We want to sell a small powered joint to people who build robot arms and exoskeletons: one round can, drive electronics included, that they bolt between two links. They design a joint in once and then buy it for years, so it must be possible to open it for grease, seals and bearings. Plan on 1,500 a year. It's a premium part, but not a money-no-object one.

It has to fit a 58 mm bore in the link, no longer than 76 mm overall, and weigh under 560 g. A 7 mm cable bundle runs straight through the middle, and the joint must turn without end stops. The fixed link takes eight M2.5 screws on a 47 mm circle. The driven link takes eight M2 on a 38.5 mm circle and has a 25 H7 centring bore; nothing else supports it. We need 5.4 N m rated, which is 2.75 kg at 0.2 m, 19 N m for starts and stops, survival of a 35 N m knock, and 240 degrees a second. Supply is 24 V, with 25 W budgeted per joint for continuous running. When power goes it must hold the rated load, with no more than a degree of free movement. It has to know its position at switch-on without homing. Joints are chained on CAN, together with a 24 V line from the stop button that must work whatever the software does. IP54 as fitted; the customer's link covers the rear end.

We have what any small drive maker has: CNC turning and milling, grinding, sheet cutting, printing and an assembly bench. Heat treaters, platers, foundries, moulders, board assemblers and the usual gear, motor and bearing suppliers are a phone call away.

The designer's answer:

**What 19 N m through a cable hole asks for**

The cable bundle decides more than the torque does. Seven millimetres of cable needs a bore of about 8. The motor shaft has to run round that, and the cables mustn't touch it. So I put a slow wall between them: a tube that belongs to the output, 8 inside and 11 outside, inside a rotor shaft bored 11.7. The shaft then comes out at 14 to 18 mm.

That settles the gearing. A planetary sun round such a shaft has a pitch diameter of at least 16, and a 58 mm case leaves a ring gear of perhaps 50. One stage gives 1 + 50/16 = 4.1, three give about 70, so a ratio near 100 takes four stages, each with backlash. A ratio of 50 would ask the motor for 19/(50 x 0.7) + 0.035 = 0.58 N m, and a 40 x 10 mm motor peaks at 0.35. A strain wave gear does it in one stage with a hole through the middle. I choose a hat-type set with 200 and 202 teeth of module 0.15. Its flexspline is held by the brim and the circular spline is the output, so the true ratio is 101. The set is bought: fine teeth, flexible bearing and ground oval have to match.

At 240 deg/s the motor turns 40 x 101 = 4,040 rpm. A frameless kit of 40 x 10 gives 0.125 N m at 3.4 A. With 0.035 N m lost in seal and bearings and 70% in the gear, that is (0.125 - 0.035) x 101 x 0.7 = 6.4 N m at the output. At the driver's 8.6 A limit it gives 0.32 N m, hence 20.1 N m. Back-EMF at full speed is about 0.125/3.4 x 423 x 1.15 = 18 V between lines, which leaves 6 of the 24 V.

**Nesting the bearing round the gear**

Nothing else supports the driven link. If the load tips the joint instead of turning it, 5.4 N m on a 39 mm roller circle is a couple of 138 N. A 35 N m knock that tips it presses the worst roller with about 35/(10 x 0.0195 x 0.71) = 253 N, or 2 GPa along its 2 mm of contact, against 4 GPa for hardened tracks. One row of crossed rollers takes tilt, thrust and radial load together; two ball bearings would need a second row and space between them. Set behind the gear, the bearing's 14.5 mm inner ring would bring the joint to 83 mm, against 76 allowed. So it goes round the flexspline's sleeve, which is otherwise empty space.

A bought bearing would need a housing round it for the mounting threads. I make the outer race in the mounting ring itself, and the case stays at 52. Both rings are 100Cr6, turned, drilled and tapped soft, then induction hardened at the track only and ground. Forty rollers go in through a radial 4 mm hole, closed by a pinned plug that is ground together with the track.

At the brim, torque crosses on four 2 mm dowels. In a 35 N m knock they see 35/(4 x 0.02325) = 376 N, or 120 MPa in shear; even the softest ISO 2338 pin, at 125 HV, bears about 240. At the output the screws' grip carries it; if that slipped, four more dowels would see 145 MPa. Pilots centre the splines. The dowels fit closely in the splines alone and are bonded in 2.1 holes in the rings, so they don't fight the pilots.

**The rotor, and what hangs on it**

The shaft runs on a 6701 inside the cam, seated on the output tube, and a 6702 in a carrier behind the motor. The rear one locates it both ways, because the wave generator pushes along the axis with an estimated 50 N. The front one slides, and a wave washer preloads both.

Shaft and brake hub are 42CrMo4. Housing, carrier and cover are 6061, turned and milled from bar. Castings would still need every seat machined, which makes little sense at 1,500 a year. Aluminium also carries the stator's heat forward to the mounting ring. The flange and its tube are one piece of 7075, so that spigot, bearing seat and tube come from one chucking.

**Holding on with the power off**

A friction brake for 0.2 N m at the motor, with two faces at 11 mm radius, needs 50 N of clamping, and its coil would have to pull that off. A pin between the teeth of a disc needs far less: my spring, 0.10 N/mm pressed by 1.7 mm, pushes it with 0.17 N, and a 7.5 mm solenoid pulls 0.3 N at the start of its 1.2 mm stroke.

The price is shock, since the pin may catch a disc at 4,040 rpm. So the disc isn't fixed to its hub. A wave spring holds it against a collar and it slips at 50 x 2 x 0.18 x 0.011 = 0.2 N m, which still holds 20 N m at the output. I estimate a peak of 26 N m in the gear, which bears 35, for a stop from full speed with the rated load; that has to be tested. A loaded pin can't be drawn either: 5.4 N m at the output presses it with 5.4/(101 x 0.0162) = 3.3 N, so friction is about 0.5 N. The driver first backs the tooth off.

**One board, two encoders, no wire across the joint**

The tube turns with the output and reaches the rear, so it can carry the output's magnet ring to the same board that reads the motor's. The motor encoder is absolute within a turn, and one turn is 360/101 = 3.6 degrees at the output. The output sensor only has to tell which turn it is, to 1.8 degrees. No lead crosses the joint.

The round board sits on standoffs behind the brake. Phase, thermistor and brake leads pass sleeved slots in the carrier, outside a wall round the brake disc. The plugs fit through the 14 x 4 slots, so the leads arrive ready-made. Power has its own XT30. Two four-way sockets chain CAN, and the fourth pin carries the stop line: when it drops, transistors open the brake coil and cut the gate drivers without the controller. The MOSFETs give their heat to the cover through a soft pad.

**Building and opening it**

The bearing is filled first. The circular spline then goes on from the front, flexspline and housing from behind. The rotor, carrier and brake hub are built on the bench as one unit. It slides in on a mandrel, since the magnets would otherwise pull it across the 0.4 mm air gap; the housing guides the shaft only over the last 7 mm. Cam and nut go in from the front, then the flange with its tube, and finally board, output encoder and cover. It opens in reverse: no glued piece has to come apart, and only the dabs of silicone that hold the leads in the carrier are cut.

**Against the brief**

- Size: met, 52 across for the 58 mm bore and 68.6 long of 76, without the customer's plugs. Mass: met, about 500 g of 560.
- Cable passage: met, 8 mm for the 7 mm bundle. Turning without stops: met.
- Mounting patterns and 25 mm pilot: met.
- 5.4 N m, or 2.75 kg at 0.2 m: the motor covers it; winding temperature is to be tested on a real link, because the heat leaves through the mounting face.
- 19 N m: to be tested. The margin is 6% at an assumed 70% efficiency.
- 35 N m knock: to be tested. The dowels bear it, but the gear has no margin over its own 35 N m, which its maker must confirm with the order, and the driven link hangs on eight M2 screws. In class 12.9, at 1.55 kN each and friction 0.15, they grip to about 36 N m, which is no margin; class 8.8 would slip near 21. So the joint's box must also hold eight 12.9 screws, in the length that the customer's link needs, and a diamond-coated friction shim for the link's face. Neither is in the model yet. At friction 0.3 the screws would grip to 8 x 1,550 x 0.3 x 0.01925 = 72 N m, but that friction has to be tested on the anodised flange. The shim does nothing for the flange's other face, on the circular spline: there the grip stays near 36 N m plus the four face screws' share, with the dowels to catch a slip, so the knock test must check that face too.
- 240 deg/s: met without load by the voltage sum; under load to be tested, as 6 V is left for the winding's resistance.
- 25 W: missed at rated torque and full speed together. The motor then gives 5.4/(101 x 0.7) + 0.035 = 0.11 N m, which at 423 rad/s is 47 W. The budget holds only as an average over a working cycle. So the driver has to limit its average input to 25 W by slowing the joint, never by cutting the torque that carries the load, and that function is still to be written; at rated torque that leaves less than 240 x 25/47 = 128 deg/s for continuous running. Is that enough for you, or can your supply give each joint more than 47 W?
- Holding without power: met at 20 N m. From rest, six teeth leave at most 60/101 = 0.6 degrees of free movement; catching at full speed is to be tested.
- Position at switch-on, CAN and stop line: provided, to be tested.
- IP54: to be tested, and only as fitted. The sockets themselves aren't sealed; foam frames them and the customer's link covers them.
- Opening for service: met. 1,500 a year: suits turned and milled pieces. Price: not costed; two ground races and a bought gear set put it at the premium end, so quotes for 1,500 a year must come before release.

We won't release the joint until the quotes are in, the shim has held a link through the 35 N m knock and the driver keeps its average input to 25 W, or to a higher limit if you allow one.

design.py (build123d, millimetres) builds the pieces and their assembly, and ends with product, the parts list, where each made piece names the folder of its shop programs. Its other words: bodies: what moves as one, the first standing still; joins: how the copies of a body hold; joints: a tree, each at 0 in the pose drawn; after: joints that move first; holds_by: the pair that keeps a setting, or hand, or load; stops: copies that meet at the end of a range; couples: gears, screws, belts and cables; springs: their two ends; cables: drawn only; order: each copy with the way it comes from, and how far; show: about six seconds of the product at work; stands: false if it is held, hung or bolted down; mounted: what a wall, door or bench holds; bends: pressed aside as the other moves; part_of: the larger machine; yearly: how many are made in a year; spec: the ratings, loads, sizes and flows of such a product; drives: what moves each axis; tools: tool points with their payload; unit: two parts of one bought reducer or screw; tolerances: datums, sizes and fits that matter, by piece. Part 1 of 2:

FILE: design.py
"""Hollow rotary joint actuator, ratio 100, with brake.

A frameless motor turns the oval cam of a hat-type strain wave gear. The flexspline is held by its brim;
the circular spline, the crossed roller bearing's inner ring and the flange are the output.
Each piece is built along its own z, which points to the rear. A size that ends in _AT is a station:
the distance behind the outer ring's mounting face.
"""
import math

from build123d import *


# ---- Over all
CASE_D = 52
BODY_L = 65.5
OVERALL_L = 68.63
BORE = 8
EDGE = 0.3  # chamfer of outside edges and lead-ins
BREAK = 0.2  # chamfer of small edges
SEAM, SEAM_GASKET_T = 0.65, 0.8  # the faces inside bear, and leave this gap for a gasket at each end of the motor housing
PILOT_PLAY = 0.03  # comes off spigots and bonded shafts
CLOSE_PLAY = 0.01  # comes off the pilots that centre the splines, the cam's two bearings and the load: the middle of h6 or h7
SEAT_GRIP, RING_GRIP = 0.006, 0.004  # k5 goes onto the seats of the bearings' inner rings, whose bores are 0 to 0.008 under size
SEAT_PLAY = 0.01  # G6: the seat in which an outer ring slides

# ---- Screws and dowels
M2, M2_PITCH, M2_CLEAR = 2, 0.4, 2.2
M25, M25_PITCH = 2.5, 0.45
M16, M16_PITCH, SET_SCREW_L = 1.6, 0.35, 2.5
FINE_PITCH, RELIEF_W, RELIEF_DEPTH = 0.5, 1.1, 0.35  # the ring nuts' threads, and the reliefs in which they end
DOWEL_D, DOWEL_L, BRIM_DOWEL_L, SHORT_DOWEL_L = 2, 12, 8, 6
DOWEL_SLIP, DOWEL_DRILL, REAM_RUN_OUT = 2.02, 1.85, 0.6
DOWEL_FLOAT = 2.1  # the pilots centre the gear; its dowels follow the splines' close holes, and the compound sets round them in these wide ones
DRILL_POINT = 140
CAP_HEAD_D, CAP_HEAD_H = 3.8, 2  # ISO 4762 M2
SUNK_HEAD_D = 4.48  # ISO 10642 M2
PAN_HEAD_D, PAN_HEAD_H = 3.5, 1.3  # JIS B1111 M2
FACE_SCREW_L, HOUSING_SCREW_L, CARRIER_SCREW_L, COVER_SCREW_L = 12, 10, 8, 5

# ---- Mounting faces
MOUNT_PCD, MOUNT_HOLES, MOUNT_SINK_D = 47, 8, 3.2
MOUNT_THREAD_L, MOUNT_DRILL_L = 4, 5
OUTPUT_PCD, OUTPUT_HOLES = 38.5, 8
OUTPUT_THREAD_L, OUTPUT_DRILL_L = 6, 7
OUTPUT_ANGLE = -7
FACE_SCREWS, FACE_SCREW_ANGLE, FACE_DOWEL_ANGLE = 4, -22.5, 22.5
PLATE_D, BOSS_D, BORE_CHAMFER, POCKET_W, HOLE_SINK_D = 42, 25, 0.7, 4, 2.4
BOSS_H, POCKET_DEPTH, DOWEL_SUNK = 2, 1.5, 0.4  # from the plate's face to the boss's, the pockets' floors and the dowels' ends

# ---- Strain wave component set, hat type
MODULE, FLEX_TEETH, RIGID_TEETH = 0.15, 200, 202
RATIO = RIGID_TEETH // (RIGID_TEETH - FLEX_TEETH)  # 101, nominally 100: the output turns with the motor
ADDENDUM, DEDENDUM, PRESSURE_ANGLE, BACKLASH = 0.1, 0.14, 20, 0.02
WAVE = MODULE  # how far the cam pushes the flexspline out at its two lobes
SPLINE_AT, SPLINE_W = 1.5, 5.5
SPLINE_PILOT_D, SPLINE_RECESS, SPLINE_SPIGOT = 34, 1.5, 1.5
FLEX_AT, FLEX_FACE, FLEX_WALL, FLEX_BEND = 3.2, 5, 0.25, 0.8
BRIM_AT, BRIM_T, BRIM_D, BRIM_BORE = 22, 2, 50, 40
CAM_AT, CAM_D, CAM_W = 3.5, 22, 4.5
CAM_COLLAR_D, CAM_COLLAR_L, CAM_HUB_D, CAM_L, CAM_PLAY = 23.6, 1, 20, 13.5, 0.01  # the gear maker bores the cam to order, and grinds oval and bores in one holding
WAVE_BEARING_OD, WAVE_BEARING_BALL, WAVE_BEARING_BALLS = 29.2, 2.2, 23
BOLT_PCD, BOLTS = 46.5, 8  # housing and brim to the outer ring
BOLT_ENGAGED, BOLT_THREAD_L, BOLT_DRILL_L, BOLT_COUNTERBORE = 4, 4.8, 5.6, 4
BRIM_DOWEL_ANGLES, BRIM_DOWEL_DEPTH = (22.5, 157.5, 247.5, 292.5), 5  # they bear 35 N m at 120 MPa; uneven, so the housing goes on one way only

# ---- Crossed roller bearing
RACE_AT, RACE_D, RACE_GAP = 18, 39, 0.4
ROLLERS, ROLLER_D, ROLLER_L = 40, 2.5, 2.4
ROLLER_PLAY = 0.01  # rollers are picked by grade to take it up, with a light preload
SPACER_D, SPACER_T, SPACER_CUP = 2.1, 0.54, 0.15  # web and cups; 0.4 of the whole track stays free, and a spacer needs 1.6 to turn over
VEE = (ROLLER_D + ROLLER_PLAY) / math.sqrt(2)  # from the rollers' circle to the root of a track
VEE_MOUTH = VEE - RACE_GAP / 2  # half its width
PLUG_D, PLUG_FIT_D, PLUG_SINK_D, PLUG_ANGLE = 4, 3.99, 4.5, 67.5
PLUG_TIP, PLUG_BACK = (RACE_D + RACE_GAP) / 2 + 0.05, CASE_D / 2 - 0.1
PLUG_SLOT_W, PLUG_SLOT_DEPTH = 1, 0.3  # in line with its pin hole: a blade turns it by this
PLUG_GROOVE_R, PLUG_GROOVE_W = 24.6, 0.8
PLUG_PIN_AT = 14.8  # the plug's pin stands out, to be drawn; brim and housing clear it
INNER_RING_AT = SPLINE_AT + SPLINE_W
INNER_RING_L, INNER_RING_LAND, INNER_RING_BORE = 14.5, 8, 32.5
INNER_RING_DOWEL_L = 4.5
RING_BORE = 43
GREASE_ROOM_AT, GREASE_ROOM_D, GREASE_ROOM_W = 10, 49.4, 4
RING_STEP_AT = INNER_RING_AT + INNER_RING_LAND + 0.3

# ---- Lip seals (shaft, outside, width) and O-rings (bore, cord)
OUTPUT_SEAL, OUTPUT_SEAL_AT = (PLATE_D, 45, 2), 7.2
SHAFT_SEAL, REAR_SEAL = (18, 24, 3), (10, 14, 2)
LIP_GRIP, RIM_GRIP = 0.12, 0.03  # how much of its section a lip seal gives at the shaft and at the seat
FAST_LIP_GRIP = 0.06  # the one lip that rubs at the motor's speed is a light one
SPLINE_O_RING, BRIM_O_RING, COVER_O_RING, PLUG_O_RING, SCREW_O_RING = (34, 0.6), (41, 0.8), (48, 0.8), (3, 0.6), (M2, 0.6)
SQUEEZE = 0.8  # a groove's depth, in cords
GROOVE = 1.4  # and the width of those in the gear set
PLUG_GROOVE_D = PLUG_D - 2 * SQUEEZE * PLUG_O_RING[1]

# ---- Support bearings (bore, outside, width), wave washer and retaining ring
FRONT_BEARING, REAR_BEARING = (12, 18, 4), (15, 21, 4)  # 6701 and 6702; the front one's seals keep the grease out of the shaft's bore
REAR_BEARING_AT = 43
BEARING_RING_T, BEARING_BALL, BEARING_BALLS = 0.9, 1.6, 14
WASHER, WASHER_H, WASHER_FREE = (15.4, 17.6, 0.2, 3), 1, 1.6  # bore, outside, strip, waves
CLIP_T, CLIP_W, CLIP_SLOT, CLIP_DEPTH = 0.48, 1.3, 0.5, 0.4

# ---- Frameless motor, 12 slots and 14 poles
STATOR_AT, STATOR_D, STATOR_BORE, STACK_L, WINDING_L = 28.5, 40, 25.5, 10, 15.2
SLOTS, TOOTH_W, YOKE_T, SHOE_T, SLOT_MOUTH = 12, 3, 1.5, 1, 1.2
COIL_W, COIL_FROM, COIL_TO = 7, 14, 18
STAR_BOARD_T, STAR_TAB_X, STAR_TAB_W = 0.8, 21.1, 12.6  # the tab takes the leads, and clocks the stator in the housing's lead channel
ROTOR_BORE, ROTOR_L, AIR_GAP, POLES, MAGNET_T = 17, 12, 0.4, 14, 2
ROTOR_AT = STATOR_AT + (STACK_L - ROTOR_L) / 2
STAR_BOARD_AT = STATOR_AT + (STACK_L + WINDING_L) / 2
THERMISTOR_D, THERMISTOR_L, THERMISTOR_R, THERMISTOR_ANGLE = 1.5, 5, 16.45, 15
PHASE_WIRE, SIGNAL_WIRE = 1.2, 0.6

# ---- Motor housing and bearing carrier
HOUSING_AT, CARRIER_AT = BRIM_AT + BRIM_T, 47.5
HOUSING_L = CARRIER_AT - HOUSING_AT
HOUSING_SPIGOT, HOUSING_FLOOR, HOUSING_STEP, HOUSING_HUB_D, HOUSING_HUB_L = 2, 1, 1, 27, 3.5
HOUSING_GROOVE_D, HOUSING_GROOVE_W, HOUSING_GROOVE_L = sum(BRIM_O_RING), 1.5, SQUEEZE * BRIM_O_RING[1]
WINDING_ROOM_D, STATOR_SEAT_D, HOUSING_BORE = 39, STATOR_D + 0.05, 41
SHAFT_GUIDE_D = SHAFT_SEAL[0] + AIR_GAP  # keeps the magnets off the stator over the last 7 mm of the shaft's way in
RING_L = HOUSING_AT + HOUSING_SPIGOT - SEAM
CARRIER_T, CARRIER_SPIGOT, CARRIER_HUB_D, CARRIER_LIP, CARRIER_RECESS_D = 4, 1.2, 24, 1, 23.8
CARRIER_FLANGE_T, CARRIER_GROOVE_Z, CARRIER_GROOVE_W = 0.8, 2.25, 1.1
CARRIER_PCD, CARRIER_SCREWS, CARRIER_SCREW_ANGLE, CARRIER_DOWEL_ANGLE = 44.5, 4, 30, 150
GUARD_BORE, GUARD_D, GUARD_H = 35.8, 37.2, 1.5  # a wall that keeps the leads off the brake disc
LEAD_SLOT_X, LEAD_SLOT_W, LEAD_SLOT_L, LEAD_RELIEF = 20.7, 4, 14, 1  # each plug passes its sleeved slot
LEAD_CHANNEL_L = CARRIER_AT - STAR_BOARD_AT + 0.5
SLEEVE_T, SLEEVE_L = 0.3, CARRIER_T + 1

# ---- Pin brake
BRAKE_R, BRAKE_ANGLE, BRAKE_STROKE = 16.2, -30, 1.2
SOLENOID_D, SOLENOID_SEAT_D, SOLENOID_L, SOLENOID_END_AT = 7.5, 7.55, 6, 48.5
PLUNGER_D, PLUNGER_PLAY, PLUNGER_L, PIN_GUIDE_D, PIN_L = 4, 0.16, 2.3, 3, 4.1
# A tooth strikes with up to 800 N at full speed: 500 MPa at the hard bush's edge, 250 MPa in the carrier.
BUSH_D, BUSH_L, BUSH_FLANGE_D, BUSH_FLANGE_T = 6, 3, 7.4, 0.5
SPRING_D, SPRING_WIRE, SPRING_COILS, SPRING_L, SPRING_FREE = 2, 0.15, 8, 3.2, 4.9
HUB_AT = REAR_BEARING_AT + REAR_BEARING[2]
HUB_D, HUB_SEAT_L, HUB_COLLAR_D, HUB_COLLAR_T, HUB_RECESS_D = 20, 4.2, 24, 0.4, 18
HUB_RELIEF_W, HUB_RELIEF_L = 4.4, 5.4  # the cutter runs on past both corners of the bore's flat
DISC_AT, DISC_T, DISC_BORE, DISC_ROOT_D = 51.8, 0.8, 20.2, 27.6
DISC_TEETH, DISC_TOOTH_W, DISC_TIP_D, DISC_FILLET = 6, 3.5, 34.4, 2.5  # the root's radius runs out just under where the pin strikes
# A wave spring presses the disc on the hub's collar, and a nut sets it on the bench to slip at 0.2 N m either way (50 N on two faces at r 11, friction 0.18).
# That holds 20 N m at the output; a stop from full speed with the rated load peaks at about 26 N m in the gear, which bears 35.
SLIP_SPRING, SLIP_SPRING_H, SLIP_SPRING_FREE = (20.3, 23, 0.3, 4), 0.9, 1.5

# ---- Ring nuts (thread, outside, width)
SHAFT_NUT, SLIP_NUT = (14, 17.6, 2.5), (HUB_D, 23, 2.2)
NUT_SLOT_W, NUT_SLOT_DEPTH = 2, 0.6  # for a tubular key

# ---- Rotor shaft and output tube
CAM_NUT_AT = CAM_AT + FRONT_BEARING[2] + WASHER_H
SHAFT_AT, SHAFT_END_AT = CAM_NUT_AT + BREAK, HUB_AT + HUB_SEAT_L + SHAFT_NUT[2] - BREAK
SHAFT_BORE, SHAFT_THREAD_L, SHAFT_LEAD_IN = 11.7, 2.2, 0.9
SHAFT_FLAT = 7.05  # from the axis, at both ends: drives cam and brake hub
SHAFT_FLAT_AT = HUB_AT - BREAK
TUBE_D, TUBE_COAT = 11, 0.025  # half of the hard coat grows outward on each side
TUBE_END_D = REAR_SEAL[0] - TUBE_COAT
BOSS_TURNED_D = BOSS_D - CLOSE_PLAY - TUBE_COAT  # 25 h7 once it is coated

# ---- Encoders: magnet rings (bore, outside, thickness)
# Motor: an absolute 18 bit nonius chip faces the ring's two tracks across 0.4 of air. It gives commutation and the fine position.
MOTOR_MAGNET, NONIUS_POLE, NONIUS_PAIRS, NONIUS_TRACKS = (20, 34.5, 1.2), 1.5, 32, 3.6
MOTOR_SENSOR_SIZE = (5, 5, 0.9)
MOTOR_SENSOR_PLACE = (0, NONIUS_TRACKS / 2 - NONIUS_PAIRS * NONIUS_POLE / math.pi)  # midway between the tracks, away from the phase currents
ENCODER_AT = DISC_AT + DISC_T + HUB_COLLAR_T
# Output: behind the board, out of reach of the fine poles, a sensor stands beside a diametral ring. It sees 70 mT radial and 22 mT tangential,
# which its side-shaft trim evens out, and tells which of the motor's 101 turns it is, to 1.8 degrees. The nonius chip rejects that ring's even 13 mT.
OUTPUT_MAGNET, SENSOR_SIZE, SENSOR_PLACE = (12, 15, 2), (3, 3, 0.9), (9.5, 0)
ENCODER_CARRIER_AT, ENCODER_BOSS_L, SET_SCREW_ANGLE = 57.5, 2.8, 90
ENCODER_CARRIER_L, SET_SCREW_Z = OUTPUT_MAGNET[2] + ENCODER_BOSS_L, OUTPUT_MAGNET[2] + ENCODER_BOSS_L / 2

# ---- Driver board and what stands on it
BOARD_D, BOARD_BORE, BOARD_T = 48, 11.5, 1.6
NOTCH_X, NOTCH_W, NOTCH_R = 20, 12, 1
STANDOFF_PCD, STANDOFFS, STANDOFF_ANGLE, STANDOFF_AF = 43, 4, 45, 4
LOWER_STANDOFF, UPPER_STANDOFF = (4, 3, 3), (4, 4, 3.2)  # hexagon, stud, female thread
BOARD_AT = CARRIER_AT + CARRIER_T + LOWER_STANDOFF[0]
PARTS_AT = BOARD_AT + BOARD_T
MOSFET_SIZE = (3.3, 3.3, 1)
BRIDGE_X, HIGH_SIDE_Y, LOW_SIDE_Y = (-6.5, 0, 6.5), 19, 14.4
POWER_SOCKET, POWER_PLACE, POWER_PITCH, POWER_HOLE = (10.2, 5.2, 8.4), (0, -18.5), 5, 1.8  # XT30UPB-M
CAN_SOCKET, CAN_WAYS, CAN_PLACES = (6, 2.9, 4.25), 4, [(-4, -12), (4, -12)]  # JST SH, top entry: bus and stop line
MOTOR_SOCKET, MOTOR_PLACE, MOTOR_PITCH = (6.8, 12, 2), (-13.6, 0), 2  # Pico-Lock 2.0, 4 ways, side entry
BRAKE_SOCKET, BRAKE_PLACE, BRAKE_PITCH = (4.2, 4.25, 3.4), (16, -2.9), 1.25  # PicoBlade, 2 ways
LEAD_SOCKET, LEAD_PLACE, LEAD_PITCH = (4.25, 4, 2.9), (15.6, 4.85), 1  # JST SH, 2 ways: thermistor; the brake's plug won't enter it
SOCKET_WALL, PLUG_IN, PLUG_OUT, PLUG_GRIP = 0.4, 3, 1.4, 0.04

# ---- Rear cover, pad and gasket
COVER_GAP = 0.3  # the cover bears on the standoffs and seals in its bore; this gap takes up their tolerance and the board's
COVER_AT = CARRIER_AT + SEAM + CARRIER_FLANGE_T + COVER_GAP
COVER_L, COVER_BORE, COVER_EDGE, COVER_LIP = BODY_L - COVER_AT, 49.5, 0.5, 0.8
COVER_BRIDGE_AT, COVER_BRIDGE_W = PARTS_AT + 2, 19  # a bridge across the floor takes the MOSFETs' heat and frames the sockets
COVER_FLOOR_AT = PARTS_AT + UPPER_STANDOFF[0]
COVER_POCKET_D, COVER_POCKET_R, ENCODER_ROOM_D = 48.8, 2.7, OUTPUT_MAGNET[1] + 1.4
DISH_AT, DISH_BORE, DISH_D = 63.5, 17, 49.2  # between hub and rim the rear face lies level with the CAN plugs' tops, so a finger presses them home
SCREW_SEAL_D, SCREW_SEAL_L = 3.5, SQUEEZE * SCREW_O_RING[1]  # a recess over each standoff, for the O-ring round its screw
WINDOW_PLAY, WINDOW_R = 0.3, 0.8
WELL_SIZE, WELL_R = (17, 5.4), 1.6  # brings the CAN sockets' mouths into the open
WELL_AT = PARTS_AT + CAN_SOCKET[2] - 0.25
PAD_SIZE = (17.5, 9, 1.27)
GASKET_T, GASKET_W, GASKET_Y, GASKET_D = 3, 18, -8.5, 47

# ---- Half sections of the turned pieces, front to rear: (diameter, z) or (diameter, z, chamfer); along each piece's own z
RING_OUTSIDE = [(CASE_D, 0, EDGE), (CASE_D, RING_L, BREAK)]
RING_TRACK = [(RACE_D + RACE_GAP, RACE_AT - VEE_MOUTH), (RACE_D + 2 * VEE, RACE_AT), (RACE_D + RACE_GAP, RACE_AT + VEE_MOUTH)]
RING_INSIDE = [(RING_BORE, 0, BREAK), (RING_BORE, RING_STEP_AT), (RACE_D + RACE_GAP, RING_STEP_AT, BREAK), *RING_TRACK,
               (RACE_D + RACE_GAP, BRIM_AT, BREAK), (BRIM_D, BRIM_AT), (BRIM_D, RING_L, EDGE)]

INNER_RACE_Z = RACE_AT - INNER_RING_AT
INNER_TRACK = [(RACE_D - RACE_GAP, INNER_RACE_Z - VEE_MOUTH), (RACE_D - 2 * VEE, INNER_RACE_Z), (RACE_D - RACE_GAP, INNER_RACE_Z + VEE_MOUTH)]
INNER_OUTSIDE = [(PLATE_D, 0, BREAK), (PLATE_D, INNER_RING_LAND, EDGE), (RACE_D - RACE_GAP, INNER_RING_LAND), *INNER_TRACK,
                 (RACE_D - RACE_GAP, INNER_RING_L, EDGE)]
INNER_INSIDE = [(SPLINE_PILOT_D, 0, BREAK), (SPLINE_PILOT_D, INNER_RING_LAND - 0.5), (INNER_RING_BORE, INNER_RING_LAND + 1), (INNER_RING_BORE, INNER_RING_L, EDGE)]

FLANGE_FRONT = BODY_L - OVERALL_L - SPLINE_AT  # the flange's z = 0 lies on the circular spline
PLATE_T = -FLANGE_FRONT - BOSS_H
TUBE_L = BODY_L - SPLINE_AT
FLANGE_SPIGOT, FLANGE_SEAT_END_Z = SPLINE_RECESS - BREAK, CAM_AT + FRONT_BEARING[2] - SPLINE_AT
FLANGE_SEAT_D, FLANGE_SHOULDER_D = FRONT_BEARING[0] + SEAT_GRIP, FRONT_BEARING[0] + 2 * BEARING_RING_T
SPLINE_SPIGOT_D, BRIM_SPIGOT_D, CARRIER_SPIGOT_D = SPLINE_PILOT_D - CLOSE_PLAY, BRIM_D - CLOSE_PLAY, HOUSING_BORE - CLOSE_PLAY
FLANGE_OUTSIDE = [(BOSS_TURNED_D, FLANGE_FRONT, EDGE), (BOSS_TURNED_D, -PLATE_T), (PLATE_D, -PLATE_T, BREAK), (PLATE_D, 0, BREAK),
                  (SPLINE_SPIGOT_D, 0), (SPLINE_SPIGOT_D, FLANGE_SPIGOT, EDGE),
                  (FLANGE_SHOULDER_D, FLANGE_SPIGOT), (FLANGE_SHOULDER_D, CAM_AT - SPLINE_AT), (FLANGE_SEAT_D, CAM_AT - SPLINE_AT),
                  (FLANGE_SEAT_D, FLANGE_SEAT_END_Z), (TUBE_D, FLANGE_SEAT_END_Z + 0.9),
                  (TUBE_D, ENCODER_CARRIER_AT - SPLINE_AT), (TUBE_END_D, ENCODER_CARRIER_AT - SPLINE_AT),
                  (TUBE_END_D, TUBE_L - 0.8), (TUBE_END_D - 0.6, TUBE_L)]
FLANGE_INSIDE = [(BORE, FLANGE_FRONT, BORE_CHAMFER), (BORE, TUBE_L, EDGE)]

SHAFT_L, SHAFT_SEAT_D = SHAFT_END_AT - SHAFT_AT, REAR_BEARING[0] + SEAT_GRIP
SHAFT_CAM_Z, SHAFT_ROTOR_Z, SHAFT_BEARING_Z = CAM_AT + CAM_L - SHAFT_AT, ROTOR_AT - SHAFT_AT, REAR_BEARING_AT - SHAFT_AT
SHAFT_NOSE_Z, SHAFT_TAIL_Z = SHAFT_THREAD_L + RELIEF_W, SHAFT_L - SHAFT_THREAD_L - RELIEF_W
SHAFT_RELIEF_D, SHAFT_RELIEFS = SHAFT_NUT[0] - 2 * RELIEF_DEPTH, (SHAFT_THREAD_L, SHAFT_TAIL_Z)
SHAFT_OUTSIDE = [(SHAFT_NUT[0], 0, EDGE), (SHAFT_NUT[0], SHAFT_NOSE_Z), (SHAFT_SEAT_D, SHAFT_NOSE_Z, EDGE), (SHAFT_SEAT_D, SHAFT_CAM_Z),
                 (SHAFT_SEAL[0] - 2 * EDGE, SHAFT_CAM_Z), (SHAFT_SEAL[0], SHAFT_CAM_Z + SHAFT_LEAD_IN),
                 (SHAFT_SEAL[0], SHAFT_ROTOR_Z, BREAK), (ROTOR_BORE - PILOT_PLAY, SHAFT_ROTOR_Z), (ROTOR_BORE - PILOT_PLAY, SHAFT_BEARING_Z, EDGE),
                 (SHAFT_SEAT_D, SHAFT_BEARING_Z), (SHAFT_SEAT_D, SHAFT_TAIL_Z, EDGE), (SHAFT_NUT[0], SHAFT_TAIL_Z), (SHAFT_NUT[0], SHAFT_L, EDGE)]
SHAFT_INSIDE = [(SHAFT_BORE, 0, BREAK), (SHAFT_BORE, SHAFT_L, BREAK)]

HOUSING_SEAL_Z = SHAFT_SEAL[2] + EDGE - HOUSING_HUB_L
HOUSING_STATOR_Z = STATOR_AT - HOUSING_AT
HOUSING_BOLT_Z = BRIM_AT - BOLT_ENGAGED + HOUSING_SCREW_L - HOUSING_AT
HOUSING_PIN_L = PLUG_PIN_AT + DOWEL_L - HOUSING_AT + 0.5
HOUSING_DOWEL_L = SHORT_DOWEL_L / 2 + 0.5
HOUSING_OUTSIDE = [(HOUSING_HUB_D, -HOUSING_HUB_L, EDGE), (HOUSING_HUB_D, -HOUSING_STEP), (WINDING_ROOM_D, -HOUSING_STEP, EDGE), (WINDING_ROOM_D, 0),
                   (BRIM_SPIGOT_D, 0, EDGE), (BRIM_SPIGOT_D, HOUSING_SPIGOT), (CASE_D, HOUSING_SPIGOT, BREAK), (CASE_D, HOUSING_L, BREAK)]
HOUSING_INSIDE = [(SHAFT_SEAL[1], -HOUSING_HUB_L, EDGE), (SHAFT_SEAL[1], HOUSING_SEAL_Z), (SHAFT_GUIDE_D, HOUSING_SEAL_Z), (SHAFT_GUIDE_D, HOUSING_FLOOR, EDGE),
                  (WINDING_ROOM_D, HOUSING_FLOOR), (WINDING_ROOM_D, HOUSING_STATOR_Z), (STATOR_SEAT_D, HOUSING_STATOR_Z),
                  (STATOR_SEAT_D, HOUSING_STATOR_Z + STACK_L), (HOUSING_BORE, HOUSING_STATOR_Z + STACK_L + 1), (HOUSING_BORE, HOUSING_L, EDGE)]

CARRIER_D, CARRIER_GROOVE_D = COVER_BORE - 0.05, COVER_BORE - 2 * SQUEEZE * COVER_O_RING[1]
CARRIER_SEAT_Z, CARRIER_CLIP_Z = HUB_AT - CARRIER_AT, REAR_BEARING_AT - CLIP_SLOT - CARRIER_AT
CARRIER_FRONT, CARRIER_REAR = CARRIER_CLIP_Z - CARRIER_LIP, CARRIER_T + GUARD_H
CARRIER_SHOULDER_D = REAR_BEARING[1] - 2 * BEARING_RING_T
BUSH_SEAT_Z = SOLENOID_END_AT + BUSH_FLANGE_T - CARRIER_AT
CARRIER_FLOOR_Z = DISC_AT - 0.5 - CARRIER_AT
CARRIER_OUTSIDE = [(CARRIER_HUB_D, CARRIER_FRONT, EDGE), (CARRIER_HUB_D, -CARRIER_SPIGOT), (CARRIER_SPIGOT_D, -CARRIER_SPIGOT, EDGE),
                   (CARRIER_SPIGOT_D, 0), (BRIM_D - PILOT_PLAY, 0, BREAK), (BRIM_D - PILOT_PLAY, SEAM),
                   (CASE_D, SEAM, BREAK), (CASE_D, SEAM + CARRIER_FLANGE_T, BREAK), (CARRIER_D, SEAM + CARRIER_FLANGE_T),
                   (CARRIER_D, CARRIER_T, EDGE), (GUARD_D, CARRIER_T), (GUARD_D, CARRIER_REAR, BREAK)]
CARRIER_INSIDE = [(REAR_BEARING[1], CARRIER_FRONT, EDGE), (REAR_BEARING[1], CARRIER_SEAT_Z), (CARRIER_SHOULDER_D, CARRIER_SEAT_Z),
                  (CARRIER_SHOULDER_D, CARRIER_SEAT_Z + CARRIER_LIP), (CARRIER_RECESS_D, CARRIER_SEAT_Z + CARRIER_LIP), (CARRIER_RECESS_D, CARRIER_FLOOR_Z, EDGE),
                  (GUARD_BORE, CARRIER_FLOOR_Z), (GUARD_BORE, CARRIER_REAR, BREAK)]

HUB_THREAD_Z, HUB_DISC_Z, HUB_MAGNET_Z = CARRIER_LIP + 0.5, DISC_AT - HUB_AT, ENCODER_AT - HUB_AT
HUB_THREAD_END_Z = HUB_DISC_Z - SLIP_SPRING_H + EDGE
HUB_L = HUB_MAGNET_Z + MOTOR_MAGNET[2] - BREAK
HUB_NOSE_D, HUB_BORE = REAR_BEARING[0] + 2 * BEARING_RING_T, SHAFT_SEAT_D + PILOT_PLAY
HUB_PILOT_D, HUB_REGISTER_D = 13, MOTOR_MAGNET[0] - PILOT_PLAY
HUB_OUTSIDE = [(HUB_NOSE_D, 0), (HUB_NOSE_D, HUB_THREAD_Z), (HUB_D, HUB_THREAD_Z, EDGE), (HUB_D, HUB_DISC_Z + DISC_T),
               (HUB_COLLAR_D, HUB_DISC_Z + DISC_T), (HUB_COLLAR_D, HUB_MAGNET_Z), (HUB_REGISTER_D, HUB_MAGNET_Z), (HUB_REGISTER_D, HUB_L, BREAK)]
HUB_INSIDE = [(HUB_PILOT_D, 0, (HUB_BORE - HUB_PILOT_D) / 2 + EDGE), (HUB_PILOT_D, HUB_SEAT_L), (HUB_RECESS_D, HUB_SEAT_L), (HUB_RECESS_D, HUB_L, BREAK)]

ENCODER_OUTSIDE = [(OUTPUT_MAGNET[0] - PILOT_PLAY, 0, BREAK), (OUTPUT_MAGNET[0] - PILOT_PLAY, OUTPUT_MAGNET[2]), (OUTPUT_MAGNET[1], OUTPUT_MAGNET[2]),
                   (OUTPUT_MAGNET[1], ENCODER_CARRIER_L, BREAK)]
ENCODER_INSIDE = [(REAR_SEAL[0] + PILOT_PLAY, 0, BREAK), (REAR_SEAL[0] + PILOT_PLAY, ENCODER_CARRIER_L, BREAK)]

COVER_BRIDGE_Z, COVER_FLOOR_Z, DISH_Z = COVER_BRIDGE_AT - COVER_AT, COVER_FLOOR_AT - COVER_AT, DISH_AT - COVER_AT
COVER_SEAL_Z = COVER_L - COVER_LIP - REAR_SEAL[2]
COVER_OUTSIDE = [(CASE_D, 0, BREAK), (CASE_D, COVER_L, COVER_EDGE)]
COVER_INSIDE = [(COVER_BORE, 0, EDGE), (COVER_BORE, COVER_BRIDGE_Z), (ENCODER_ROOM_D, COVER_BRIDGE_Z, EDGE), (ENCODER_ROOM_D, COVER_SEAL_Z),
                (REAR_SEAL[1], COVER_SEAL_Z, EDGE), (REAR_SEAL[1], COVER_L - COVER_LIP), (TUBE_D, COVER_L - COVER_LIP), (TUBE_D, COVER_L, EDGE)]

PIN_OUTSIDE = [(PLUNGER_D, -PLUNGER_L, BREAK), (PLUNGER_D, 0, BREAK), (PIN_GUIDE_D - PILOT_PLAY, 0), (PIN_GUIDE_D - PILOT_PLAY, PIN_L, BREAK)]
PIN_INSIDE = [(0, -PLUNGER_L), (0, PIN_L)]

BUSH_FIT_D = BUSH_D - PILOT_PLAY
BUSH_OUTSIDE = [(BUSH_FLANGE_D, 0), (BUSH_FLANGE_D, BUSH_FLANGE_T), (BUSH_FIT_D, BUSH_FLANGE_T), (BUSH_FIT_D, BUSH_L, EDGE)]
BUSH_INSIDE = [(PIN_GUIDE_D, 0, BREAK), (PIN_GUIDE_D, BUSH_L)]

UP = (Align.CENTER, Align.CENTER, Align.MIN)
DOWN = (Align.CENTER, Align.CENTER, Align.MAX)


# ---- Shared sketches and features
def polar(radius, angle, centre=(0, 0)):
    return centre[0] + radius * math.cos(math.radians(angle)), centre[1] + radius * math.sin(math.radians(angle))


def pattern(pcd, count, start=0):
    return [polar(pcd / 2, start + 360 * k / count) for k in range(count)]


def chamfered(outside, inside):
    """Both sides of a half section as (diameter, z), with each chamfer's two ends in place of its corner."""
    loop, corners = outside + inside[::-1], []
    for k, (d, z, *size) in enumerate(loop):
        ways = [Vector((other[0] - d) / 2, other[1] - z).normalized() for other in (loop[k - 1], loop[(k + 1) % len(loop)])]
        corners.append([(d + 2 * size[0] * way.X, z + size[0] * way.Y) for way in ways] if size else [(d, z)])
    return sum(corners[:len(outside)], []), sum(corners[len(outside):], [])[::-1]


def half_section(outside, inside):
    outer, inner = chamfered(outside, inside)
    with BuildSketch(Plane.XZ) as section:
        Polygon(*[(d / 2, z) for d, z in outer + inner[::-1]], align=None)
    return section.sketch


def band(bore, outside, start, width, edge=0):
    """The half section of a plain ring or groove."""
    corner = (edge,) if edge else ()
    return half_section([(outside, start, *corner), (outside, start + width, *corner)], [(bore, start, *corner), (bore, start + width, *corner)])


def annulus(bore, outside, z=0):
    with BuildSketch(Plane.XY.offset(z)) as ring:
        Circle(outside / 2)
        Circle(bore / 2, mode=Mode.SUBTRACT)
    return ring.sketch


def blind_hole(d, depth, drill, drilled, sink):
    """A countersunk hole, tapped or reamed to d, that ends in the drill's point; it goes from z = 0 toward +z."""
    point = drill / 2 / math.tan(math.radians(DRILL_POINT / 2))
    with BuildPart(mode=Mode.PRIVATE) as hole:
        revolve(half_section([(sink, 0), (d, (sink - d) / 2), (d, depth), (drill, depth), (drill, drilled)], [(0, 0), (0, drilled + point)]), Axis.Z)
    return hole.part


def tapped_m2(depth=BOLT_THREAD_L, drilled=BOLT_DRILL_L):
    return blind_hole(M2, depth, M2 - M2_PITCH, drilled, M2_CLEAR)


def dowel_hole(depth):
    return blind_hole(DOWEL_SLIP, depth, DOWEL_DRILL, depth + REAM_RUN_OUT, M2_CLEAR)


def drilled_hole(d, depth):
    """A plain countersunk hole that ends in the drill's point; it goes from z = 0 toward +z."""
    point = d / 2 / math.tan(math.radians(DRILL_POINT / 2))
    with BuildPart(mode=Mode.PRIVATE) as hole:
        revolve(half_section([(HOLE_SINK_D, 0), (d, (HOLE_SINK_D - d) / 2), (d, depth)], [(0, 0), (0, depth + point)]), Axis.Z)
    return hole.part


def flatted_bore(play):
    """What fits either end of the rotor shaft."""
    with BuildSketch() as bore:
        Circle((SHAFT_SEAT_D + play) / 2)
        with Locations((SHAFT_FLAT + play / 2, 0)):
            Rectangle(SHAFT_SEAT_D, SHAFT_SEAT_D, align=(Align.MIN, Align.CENTER), mode=Mode.SUBTRACT)
    return bore.sketch


def from_front(z, spots):
    return [Location((x, y, z)) for x, y in spots]


def from_rear(z, spots):
    return [Location((x, y, z), (180, 0, 0)) for x, y in spots]


def oval_arcs(d):
    """The wave generator's oval about a mean diameter d, as four tangent arcs: (centre, radius, angle of its middle)."""
    shift = 2 * WAVE / (2 - math.sqrt(2))
    lobes = [(polar(shift, a), d / 2 + WAVE - shift, a) for a in (0, 180)]
    flanks = [(polar(-shift, a), d / 2 - WAVE + shift, a) for a in (90, 270)]
    return [lobes[0], flanks[0], lobes[1], flanks[1]]


def oval(d, z=0):
    with BuildSketch(Plane.XY.offset(z)) as shape:
        with BuildLine():
            for centre, radius, middle in oval_arcs(d):
                CenterArc(centre, radius, middle - 45, 90)
        make_face()
    return shape.sketch


def toothed(teeth, above, below, backlash, z, wave=0, phase=0):
    """The outline of a spline's fine teeth; a wave bends it to the oval."""
    radius, points = MODULE * teeth / 2, []
    for k in range(teeth):
        angle = phase + 360 * k / teeth
        lift, slip = wave * math.cos(math.radians(2 * angle)), -wave / 2 * math.sin(math.radians(2 * angle))
        for side, height in ((-1, -below), (-1, above), (1, above), (1, -below)):
            half = math.pi * MODULE / 4 - backlash / 2 - height * math.tan(math.radians(PRESSURE_ANGLE))
            points.append(polar(radius + lift + height, angle + math.degrees((slip + side * half) / radius)))
    with BuildSketch(Plane.XY.offset(z)) as outline:
        Polygon(*points, align=None)
    return outline.sketch


MOUNT_SPOTS = pattern(MOUNT_PCD, MOUNT_HOLES)
OUTPUT_SPOTS = pattern(OUTPUT_PCD, OUTPUT_HOLES)
FACE_SCREW_SPOTS = pattern(OUTPUT_PCD, FACE_SCREWS, FACE_SCREW_ANGLE)
FACE_DOWEL_SPOTS = pattern(OUTPUT_PCD, FACE_SCREWS, FACE_DOWEL_ANGLE)
BOLT_SPOTS = pattern(BOLT_PCD, BOLTS)
PLUG_PIN_SPOT = polar(BOLT_PCD / 2, PLUG_ANGLE)
BRIM_DOWEL_SPOTS = [polar(BOLT_PCD / 2, angle) for angle in BRIM_DOWEL_ANGLES]
BRIM_PIN_SPOTS = [PLUG_PIN_SPOT, *BRIM_DOWEL_SPOTS]
CARRIER_SPOTS = pattern(CARRIER_PCD, CARRIER_SCREWS, CARRIER_SCREW_ANGLE)
CARRIER_DOWEL_SPOT = polar(CARRIER_PCD / 2, CARRIER_DOWEL_ANGLE)
STANDOFF_SPOTS = pattern(STANDOFF_PCD, STANDOFFS, STANDOFF_ANGLE)
BRAKE_SPOT = polar(BRAKE_R, BRAKE_ANGLE)
MOSFET_SPOTS = [(x, y) for x in BRIDGE_X for y in (HIGH_SIDE_Y, LOW_SIDE_Y)]
PLUG_PIN_DEPTH = BRIM_AT - PLUG_PIN_AT + BREAK
PLUG_PIN_DRILL_L = BRIM_AT - GREASE_ROOM_AT - GREASE_ROOM_W + EDGE  # through to the grease room, which vents it


# ---- Made pieces
def make_outer_ring():
    """The fixed mount, and the outer race of the crossed roller bearing."""
    with BuildPart() as ring:
        revolve(half_section(RING_OUTSIDE, RING_INSIDE), Axis.Z)
        revolve(band(RING_BORE - 1, OUTPUT_SEAL[1], OUTPUT_SEAL_AT, OUTPUT_SEAL[2]), Axis.Z, mode=Mode.SUBTRACT)
        revolve(band(RING_BORE - 1, GREASE_ROOM_D, GREASE_ROOM_AT, GREASE_ROOM_W), Axis.Z, mode=Mode.SUBTRACT)
        with Locations(*from_front(0, MOUNT_SPOTS)):  # M2.5 to the robot's link
            add(blind_hole(M25, MOUNT_THREAD_L, M25 - M25_PITCH, MOUNT_DRILL_L, MOUNT_SINK_D), mode=Mode.SUBTRACT)
        with Locations(*from_rear(BRIM_AT, BOLT_SPOTS)):
            add(tapped_m2(), mode=Mode.SUBTRACT)
        with Locations(Plane((*polar(CASE_D / 2, PLUG_ANGLE), RACE_AT), z_dir=(*polar(1, PLUG_ANGLE), 0))):  # filling hole for the rollers
            CounterSinkHole(PLUG_D / 2, PLUG_SINK_D / 2, CASE_D / 2, 90)
        with Locations(*from_rear(BRIM_AT, [PLUG_PIN_SPOT])):
            add(blind_hole(DOWEL_D, PLUG_PIN_DEPTH, DOWEL_DRILL, PLUG_PIN_DRILL_L, M2_CLEAR), mode=Mode.SUBTRACT)
        with Locations(*from_rear(BRIM_AT, BRIM_DOWEL_SPOTS)):
            add(drilled_hole(DOWEL_FLOAT, BRIM_DOWEL_DEPTH), mode=Mode.SUBTRACT)
    return ring.part


def make_filling_plug():
    """Closes the filling hole. Its x points outward, from the bearing's axis.
    Its share of the track is ground with the ring, pinned in place; the wheel presses it against the pin as the rollers do, so it leaves no step."""
    with BuildPart() as plug:
        with BuildSketch(Plane.YZ.offset(PLUG_TIP)):
            Circle(PLUG_FIT_D / 2)
        extrude(amount=PLUG_BACK - PLUG_TIP)
        chamfer(plug.edges().sort_by(Axis.X)[-1], BREAK)
        with BuildSketch(Plane.YZ.offset(PLUG_GROOVE_R)):
            add(annulus(PLUG_GROOVE_D, PLUG_D))
        extrude(amount=PLUG_GROOVE_W, mode=Mode.SUBTRACT)
        with BuildSketch(Plane.XZ):
            Polygon(*[(d / 2, z - RACE_AT) for d, z in RING_TRACK], align=None)
        revolve(axis=Axis.Z, mode=Mode.SUBTRACT)
        with Locations((PLUG_BACK, 0)):
            Box(2 * PLUG_SLOT_DEPTH, PLUG_SLOT_W, PLUG_SINK_D, mode=Mode.SUBTRACT)
        with Locations((BOLT_PCD / 2, 0)):
            Hole(DOWEL_SLIP / 2)
    return plug.part


def make_inner_ring():
    """The inner race; the load's bolts reach its M2 threads through flange and circular spline."""
    with BuildPart() as ring:
        revolve(half_section(INNER_OUTSIDE, INNER_INSIDE), Axis.Z)
        with Locations(*from_front(0, OUTPUT_SPOTS + FACE_SCREW_SPOTS)):
            add(tapped_m2(OUTPUT_THREAD_L, OUTPUT_DRILL_L), mode=Mode.SUBTRACT)
        with Locations(*from_front(0, FACE_DOWEL_SPOTS)):
            add(drilled_hole(DOWEL_FLOAT, INNER_RING_DOWEL_L), mode=Mode.SUBTRACT)
    return ring.part


def make_output_flange():
    """Plate, pilot boss and cable tube in one piece."""
    with BuildPart() as flange:
        revolve(half_section(FLANGE_OUTSIDE, FLANGE_INSIDE), Axis.Z)
        with Locations(*from_rear(-PLATE_T, OUTPUT_SPOTS + FACE_SCREW_SPOTS + FACE_DOWEL_SPOTS)):
            CounterSinkHole(M2_CLEAR / 2, HOLE_SINK_D / 2, PLATE_T, 90)
        with BuildSketch(Plane.XY.offset(-PLATE_T)):  # pockets for the screws' heads, open to the rim
            with PolarLocations((OUTPUT_PCD + POCKET_W) / 2, FACE_SCREWS, FACE_SCREW_ANGLE):
                SlotCenterToCenter(POCKET_W, POCKET_W)
        extrude(amount=POCKET_DEPTH, mode=Mode.SUBTRACT)
    return flange.part


def make_rotor_shaft():
    """The hollow motor shaft. A nut clamps the cam on its nose, and another the bearing and brake hub on its tail."""
    with BuildPart() as shaft:
        revolve(half_section(SHAFT_OUTSIDE, SHAFT_INSIDE), Axis.Z)
        for z in SHAFT_RELIEFS:
            revolve(band(SHAFT_RELIEF_D, ROTOR_BORE, z, RELIEF_W), Axis.Z, mode=Mode.SUBTRACT)
        for z, length in ((0, SHAFT_CAM_Z), (SHAFT_FLAT_AT - SHAFT_AT, SHAFT_L)):
            with Locations((SHAFT_FLAT, 0, z)):
                Box(SHAFT_FLAT, ROTOR_BORE, length, align=(Align.MIN, Align.CENTER, Align.MIN), mode=Mode.SUBTRACT)
    return shaft.part


def nut_sections(size, bore):
    _, outside, width = size
    return [(outside, 0, BREAK), (outside, width, BREAK)], [(bore, 0), (bore, width)]


def ring_nut(size):
    """It bears on z = 0, and has two slots in its other face."""
    thread, outside, width = size
    with BuildPart() as nut:
        revolve(half_section(*nut_sections(size, thread)), Axis.Z)
        with Locations((0, 0, width)):
            Box(2 * outside, NUT_SLOT_W, NUT_SLOT_DEPTH, align=DOWN, mode=Mode.SUBTRACT)
    return nut.part


def make_shaft_nut():
    return ring_nut(SHAFT_NUT)


def make_slip_nut():
    return ring_nut(SLIP_NUT)


def make_motor_housing():
    """Holds the stator, clamps the flexspline's brim, and keeps the grease from the motor."""
    with BuildPart() as housing:
        revolve(half_section(HOUSING_OUTSIDE, HOUSING_INSIDE), Axis.Z)
        extrude(annulus(HOUSING_GROOVE_D - HOUSING_GROOVE_W, HOUSING_GROOVE_D + HOUSING_GROOVE_W), HOUSING_GROOVE_L, mode=Mode.SUBTRACT)
        with Locations(*from_front(HOUSING_L, BOLT_SPOTS)):
            CounterBoreHole(M2_CLEAR / 2, BOLT_COUNTERBORE / 2, HOUSING_L - HOUSING_BOLT_Z)
        with Locations(*from_rear(HOUSING_L, CARRIER_SPOTS)):
            add(tapped_m2(), mode=Mode.SUBTRACT)
        with Locations(*from_rear(HOUSING_L, [CARRIER_DOWEL_SPOT])):
            add(dowel_hole(HOUSING_DOWEL_L), mode=Mode.SUBTRACT)
        with Locations(*from_front(0, BRIM_PIN_SPOTS)):
            add(drilled_hole(M2_CLEAR, HOUSING_PIN_L), mode=Mode.SUBTRACT)
        with BuildSketch(Plane.XY.offset(HOUSING_L)):  # channel for the stator's tab and leads
            with Locations((-LEAD_SLOT_X, 0)):
                add(lead_slot())
        extrude(amount=-LEAD_CHANNEL_L, mode=Mode.SUBTRACT)
    return housing.part


def lead_slot(inset=0):
    with BuildSketch() as slot:
        SlotOverall(LEAD_SLOT_L - 2 * inset, LEAD_SLOT_W - 2 * inset, rotation=90)
    return slot.sketch


def make_bearing_carrier():
    """Holds the rotor's locating bearing, the brake's solenoid and the board's standoffs."""
    with BuildPart() as carrier:
        revolve(half_section(CARRIER_OUTSIDE, CARRIER_INSIDE), Axis.Z)
        revolve(band(CARRIER_SHOULDER_D, REAR_BEARING[1] + 2 * CLIP_DEPTH, CARRIER_CLIP_Z, CLIP_SLOT), Axis.Z, mode=Mode.SUBTRACT)
        revolve(band(CARRIER_GROOVE_D, CASE_D, CARRIER_GROOVE_Z, CARRIER_GROOVE_W), Axis.Z, mode=Mode.SUBTRACT)
        with Locations(*CARRIER_SPOTS):
            Hole(M2_CLEAR / 2)
        with Locations(*from_front(CARRIER_T, STANDOFF_SPOTS)):
            CounterSinkHole(M2 / 2, M2_CLEAR / 2, counter_sink_angle=90)
        with Locations(CARRIER_DOWEL_SPOT):
            Hole(DOWEL_FLOAT / 2)
        with Locations(*from_rear(-CARRIER_SPIGOT, [BRAKE_SPOT])):
            CounterBoreHole(BUSH_D / 2, SOLENOID_SEAT_D / 2, CARRIER_SPIGOT + BUSH_SEAT_Z)
        with BuildSketch():  # ways for the leads, outside the guard wall
            with PolarLocations(LEAD_SLOT_X, 2):
                add(lead_slot())
        extrude(amount=CARRIER_T, both=True, mode=Mode.SUBTRACT)
        with BuildSketch():  # the spigot is cut back where the leads come in
            with PolarLocations(LEAD_SLOT_X - LEAD_RELIEF, 2):
                add(lead_slot())
        extrude(amount=-CARRIER_SPIGOT, mode=Mode.SUBTRACT)
    return carrier.part


def hub_bore():
    with BuildSketch() as bore:
        add(flatted_bore(PILOT_PLAY))
        with Locations((SHAFT_FLAT + PILOT_PLAY / 2 - HUB_RELIEF_W / 2, 0)):
            SlotCenterToCenter(HUB_RELIEF_L, HUB_RELIEF_W, rotation=90)
    return bore.sketch


def make_brake_hub():
    """Carries nut, spring and brake disc in front of its collar, and the motor's encoder ring behind it."""
    with BuildPart() as hub:
        revolve(half_section(HUB_OUTSIDE, HUB_INSIDE), Axis.Z)
        extrude(hub_bore(), HUB_L, mode=Mode.SUBTRACT)
    return hub.part


def disc_outline():
    root = DISC_ROOT_D / 2
    with BuildSketch() as star:
        Circle(root)
        with PolarLocations(root, DISC_TEETH):
            RectangleRounded(DISC_TIP_D - DISC_ROOT_D, DISC_TOOTH_W, EDGE)
        fillet([v for v in star.vertices() if math.hypot(v.X, v.Y) < root + 0.1], DISC_FILLET)
        Circle(DISC_BORE / 2, mode=Mode.SUBTRACT)
    return star.sketch


def make_brake_disc():
    """The toothed ring that the brake pin catches; it slips between the spring and the hub's collar."""
    with BuildPart() as disc:
        extrude(disc_outline(), DISC_T)
    return disc.part


def make_brake_pin():
    """The solenoid's plunger and the pin in one piece; z = 0 is the shoulder that stops on the bush."""
    with BuildPart() as pin:
        revolve(half_section(PIN_OUTSIDE, PIN_INSIDE), Axis.Z)
    return pin.part


def make_pin_bush():
    """Guides the brake pin up to the disc, and takes the teeth's blows."""
    with BuildPart() as bush:
        revolve(half_section(BUSH_OUTSIDE, BUSH_INSIDE), Axis.Z)
    return bush.part


def make_brake_spring():
    with BuildPart() as spring:
        extrude(annulus(SPRING_D - 2 * SPRING_WIRE, SPRING_D), SPRING_L)
    return spring.part


def make_encoder_carrier():
    with BuildPart() as carrier:
        revolve(half_section(ENCODER_OUTSIDE, ENCODER_INSIDE), Axis.Z)
        with Locations(Plane((*polar(OUTPUT_MAGNET[1] / 2, SET_SCREW_ANGLE), SET_SCREW_Z), z_dir=(*polar(1, SET_SCREW_ANGLE), 0))):
            Hole(M16 / 2, OUTPUT_MAGNET[1] / 2)
    return carrier.part

def board_outline():
    with BuildSketch() as outline:
        Circle(BOARD_D / 2)
        with PolarLocations(NOTCH_X + NOTCH_W / 2, 2):  # the leads come up through these notches
            RectangleRounded(NOTCH_W, NOTCH_W, NOTCH_R, mode=Mode.SUBTRACT)
        Circle(BOARD_BORE / 2, mode=Mode.SUBTRACT)
    return outline.sketch


def make_driver_board():
    with BuildPart() as board:
        extrude(board_outline(), BOARD_T)
        with Locations(*STANDOFF_SPOTS):
            Hole(M2_CLEAR / 2)
        with Locations(POWER_PLACE):
            with GridLocations(POWER_PITCH, 0, 2, 1):
                Hole(POWER_HOLE / 2)
    return board.part


def cover_pocket():
    """The room on one side of the cover's bridge."""
    with BuildSketch() as pocket:
        Circle(COVER_POCKET_D / 2)
        with Locations((COVER_BRIDGE_W / 2, 0)):
            Rectangle(CASE_D, CASE_D, align=(Align.MAX, Align.CENTER), mode=Mode.SUBTRACT)
        fillet([v for v in pocket.vertices() if abs(v.Y) > 1], COVER_POCKET_R)
    return pocket.sketch


def socket_windows(play, radius):
    with BuildSketch() as windows:
        for place, size in [(POWER_PLACE, POWER_SOCKET), *[(place, CAN_SOCKET) for place in CAN_PLACES]]:
            with Locations(place):
                RectangleRounded(size[0] + 2 * play, size[1] + 2 * play, radius)
    return windows.sketch


def cover_well():
    with BuildSketch() as well:
        with Locations((0, CAN_PLACES[0][1])):
            RectangleRounded(*WELL_SIZE, WELL_R)
    return well.sketch


def make_rear_cover():
    with BuildPart() as cover:
        revolve(half_section(COVER_OUTSIDE, COVER_INSIDE), Axis.Z)
        with BuildSketch(Plane.XY.offset(COVER_BRIDGE_Z)):
            with PolarLocations(0, 2):
                add(cover_pocket())
        extrude(amount=COVER_FLOOR_Z - COVER_BRIDGE_Z, mode=Mode.SUBTRACT)
        revolve(band(DISH_BORE, DISH_D, DISH_Z, COVER_L), Axis.Z, mode=Mode.SUBTRACT)
        with BuildSketch(Plane.XY.offset(DISH_Z)):
            add(cover_well())
        extrude(amount=WELL_AT - DISH_AT, mode=Mode.SUBTRACT)
        extrude(socket_windows(WINDOW_PLAY, WINDOW_R), COVER_L, mode=Mode.SUBTRACT)
        with Locations(*from_front(DISH_Z, STANDOFF_SPOTS)):
            CounterSinkHole(M2_CLEAR / 2, SUNK_HEAD_D / 2, DISH_Z - COVER_FLOOR_Z, 90)
        with Locations(*from_rear(COVER_FLOOR_Z, STANDOFF_SPOTS)):
            Cylinder(SCREW_SEAL_D / 2, SCREW_SEAL_L, align=DOWN, mode=Mode.SUBTRACT)
    return cover.part


def pad_outline():
    with BuildSketch() as outline:
        RectangleRounded(PAD_SIZE[0], PAD_SIZE[1], 1)
    return outline.sketch


def make_thermal_pad():
    """Drawn at its free thickness; the cover squeezes it onto the MOSFETs."""
    with BuildPart() as pad:
        extrude(pad_outline(), PAD_SIZE[2])
    return pad.part


def gasket_outline():
    with BuildSketch() as outline:
        with Locations((0, GASKET_Y)):
            Rectangle(GASKET_W, GASKET_D, align=(Align.CENTER, Align.MAX))
        Circle(GASKET_D / 2, mode=Mode.INTERSECT)
        fillet(outline.vertices(), 1)
        add(socket_windows(0, 0.3), mode=Mode.SUBTRACT)
    return outline.sketch


def make_socket_gasket():
    """Drawn at its free thickness; the cover squeezes it onto the board, round the sockets."""
    with BuildPart() as gasket:
        extrude(gasket_outline(), GASKET_T)
    return gasket.part


def make_seam_gasket():
    """Drawn at its free thickness; a seam squeezes it by a fifth."""
    with BuildPart() as gasket:
        extrude(annulus(BRIM_D, CASE_D - 2 * BREAK), SEAM_GASKET_T)
    return gasket.part


# ---- Bought pieces: the gear set
def o_ring_groove(ring, z):
    """A face groove from z toward +z."""
    bore, cord = ring
    return band(bore, bore + 2 * GROOVE * cord, z, SQUEEZE * cord)


def make_circular_spline():
    with BuildPart() as spline:
        length, pilot = SPLINE_W + SPLINE_SPIGOT, SPLINE_SPIGOT_D
        outside = [(PLATE_D, 0, BREAK), (PLATE_D, SPLINE_W, BREAK), (pilot, SPLINE_W), (pilot, length, EDGE)]
        inside = [(SPLINE_PILOT_D, 0), (SPLINE_PILOT_D, SPLINE_RECESS), (CAM_D, SPLINE_RECESS), (CAM_D, length)]
        revolve(half_section(outside, inside), Axis.Z)
        for z in (0, SPLINE_W - SQUEEZE * SPLINE_O_RING[1]):  # inside the bolt holes, on both faces
            revolve(o_ring_groove(SPLINE_O_RING, z), Axis.Z, mode=Mode.SUBTRACT)
        with Locations(*OUTPUT_SPOTS, *FACE_SCREW_SPOTS):
            Hole(M2_CLEAR / 2)
        with Locations(*FACE_DOWEL_SPOTS):
            Hole(DOWEL_SLIP / 2)
        extrude(toothed(RIGID_TEETH, DEDENDUM, ADDENDUM, 0, 0, phase=-OUTPUT_ANGLE), length, mode=Mode.SUBTRACT)
    return spline.part


def make_flexspline():
    """Drawn as the wave generator holds it: oval, in mesh at its two lobes. z = 0 is the brim's front."""
    bore, mouth, sunk = WAVE_BEARING_OD + 0.02, FLEX_AT - BRIM_AT, 0.2
    with BuildPart() as hat:
        extrude(oval(bore + 2 * FLEX_WALL - 0.04, mouth), sunk - mouth)
        extrude(annulus(CAM_D, BRIM_BORE, sunk), FLEX_WALL)  # diaphragm
        fillet([e for e in hat.edges().filter_by_position(Axis.Z, sunk - 0.01, sunk + 0.01) if CAM_D < 2 * e.radius < SPLINE_PILOT_D], FLEX_BEND - FLEX_WALL)
        extrude(oval(bore, mouth), BRIM_T - mouth, mode=Mode.SUBTRACT)
        revolve(half_section([(BRIM_SPIGOT_D, 0, EDGE), (BRIM_SPIGOT_D, BRIM_T, BREAK)], [(BRIM_BORE, 0), (BRIM_BORE, BRIM_T, BREAK)]), Axis.Z)
        revolve(o_ring_groove(BRIM_O_RING, 0), Axis.Z, mode=Mode.SUBTRACT)
        with Locations(*BOLT_SPOTS, PLUG_PIN_SPOT):
            Hole(M2_CLEAR / 2)
        with Locations(*BRIM_DOWEL_SPOTS):
            Hole(DOWEL_SLIP / 2)
        with BuildSketch(Plane.XY.offset(mouth)):
            add(toothed(FLEX_TEETH, ADDENDUM, DEDENDUM, BACKLASH, 0, WAVE))
            add(oval(bore), mode=Mode.SUBTRACT)
        extrude(amount=FLEX_FACE)
    return hat.part


def make_wave_cam():
    """The wave generator's oval cam. The front bearing slides in its wide bore, and its hub fits the rotor shaft's nose."""
    seat, floor, collar = FRONT_BEARING[1] + SEAT_PLAY, CAM_NUT_AT + SHAFT_NUT[2] - CAM_AT, CAM_W + CAM_COLLAR_L
    outside = [(CAM_COLLAR_D, 0), (CAM_COLLAR_D, collar, BREAK), (CAM_HUB_D, collar), (CAM_HUB_D, CAM_L, EDGE)]
    inside = [(seat, 0, EDGE), (seat, floor), (HUB_PILOT_D, floor), (HUB_PILOT_D, CAM_L, (SHAFT_SEAT_D - HUB_PILOT_D) / 2 + EDGE)]
    with BuildPart() as cam:
        revolve(half_section(outside, inside), Axis.Z)
        with BuildSketch():
            Circle(CAM_COLLAR_D)
            add(oval(CAM_D), mode=Mode.SUBTRACT)
        extrude(amount=CAM_W, mode=Mode.SUBTRACT)
        extrude(flatted_bore(CAM_PLAY), CAM_L, mode=Mode.SUBTRACT)
    return cam.part


def make_wave_bearing():
    """The thin ball bearing, as bent to the cam's oval."""
    pitch, race = (CAM_D + WAVE_BEARING_OD) / 2, WAVE_BEARING_BALL - 0.3
    with BuildPart() as bearing:
        for bore, outside in ((CAM_D, pitch - race), (pitch + race, WAVE_BEARING_OD)):
            with BuildSketch():
                add(oval(outside))
                add(oval(bore), mode=Mode.SUBTRACT)
            extrude(amount=CAM_W)
        with BuildSketch(Plane.XY.offset(CAM_W / 2 + 0.5)):  # crown cage
            add(oval(pitch + 0.8))
            add(oval(pitch - 0.8), mode=Mode.SUBTRACT)
        extrude(amount=1.2)
        angles = [360 * (k + 0.5) / WAVE_BEARING_BALLS for k in range(WAVE_BEARING_BALLS)]
        with Locations(*[Location((*polar(pitch / 2 + WAVE * math.cos(math.radians(2 * a)), a), CAM_W / 2), (0, 0, a + 90)) for a in angles]):
            Sphere(WAVE_BEARING_BALL / 2)
    return bearing.part


# ---- Bought pieces: bearings, seals and rings
def make_roller():
    with BuildPart() as roller:
        Cylinder(ROLLER_D / 2, ROLLER_L)
        chamfer(roller.edges().filter_by(GeomType.CIRCLE), BREAK)
    return roller.part


def make_roller_spacer():
    """A cup in each face, crossed like the rollers on which they sit."""
    with BuildPart() as spacer:
        Cylinder(SPACER_D / 2, SPACER_T + 2 * SPACER_CUP)
        for side, turn in ((1, (0, 90, 0)), (-1, (90, 0, 0))):
            with Locations((0, 0, side * (SPACER_T + ROLLER_D) / 2)):
                Cylinder(ROLLER_D / 2, ROLLER_L, rotation=turn, mode=Mode.SUBTRACT)
    return spacer.part


def make_bearing_inner(size):
    """The inner ring of a support bearing, with its balls."""
    bore, outside, width = size
    with BuildPart() as ring:
        revolve(band(bore - RING_GRIP, bore + 2 * BEARING_RING_T, 0, width, 0.15), Axis.Z)
        with Locations((0, 0, width / 2)):
            with PolarLocations((bore + outside) / 4, BEARING_BALLS):
                Sphere(BEARING_BALL / 2)
    return ring.part
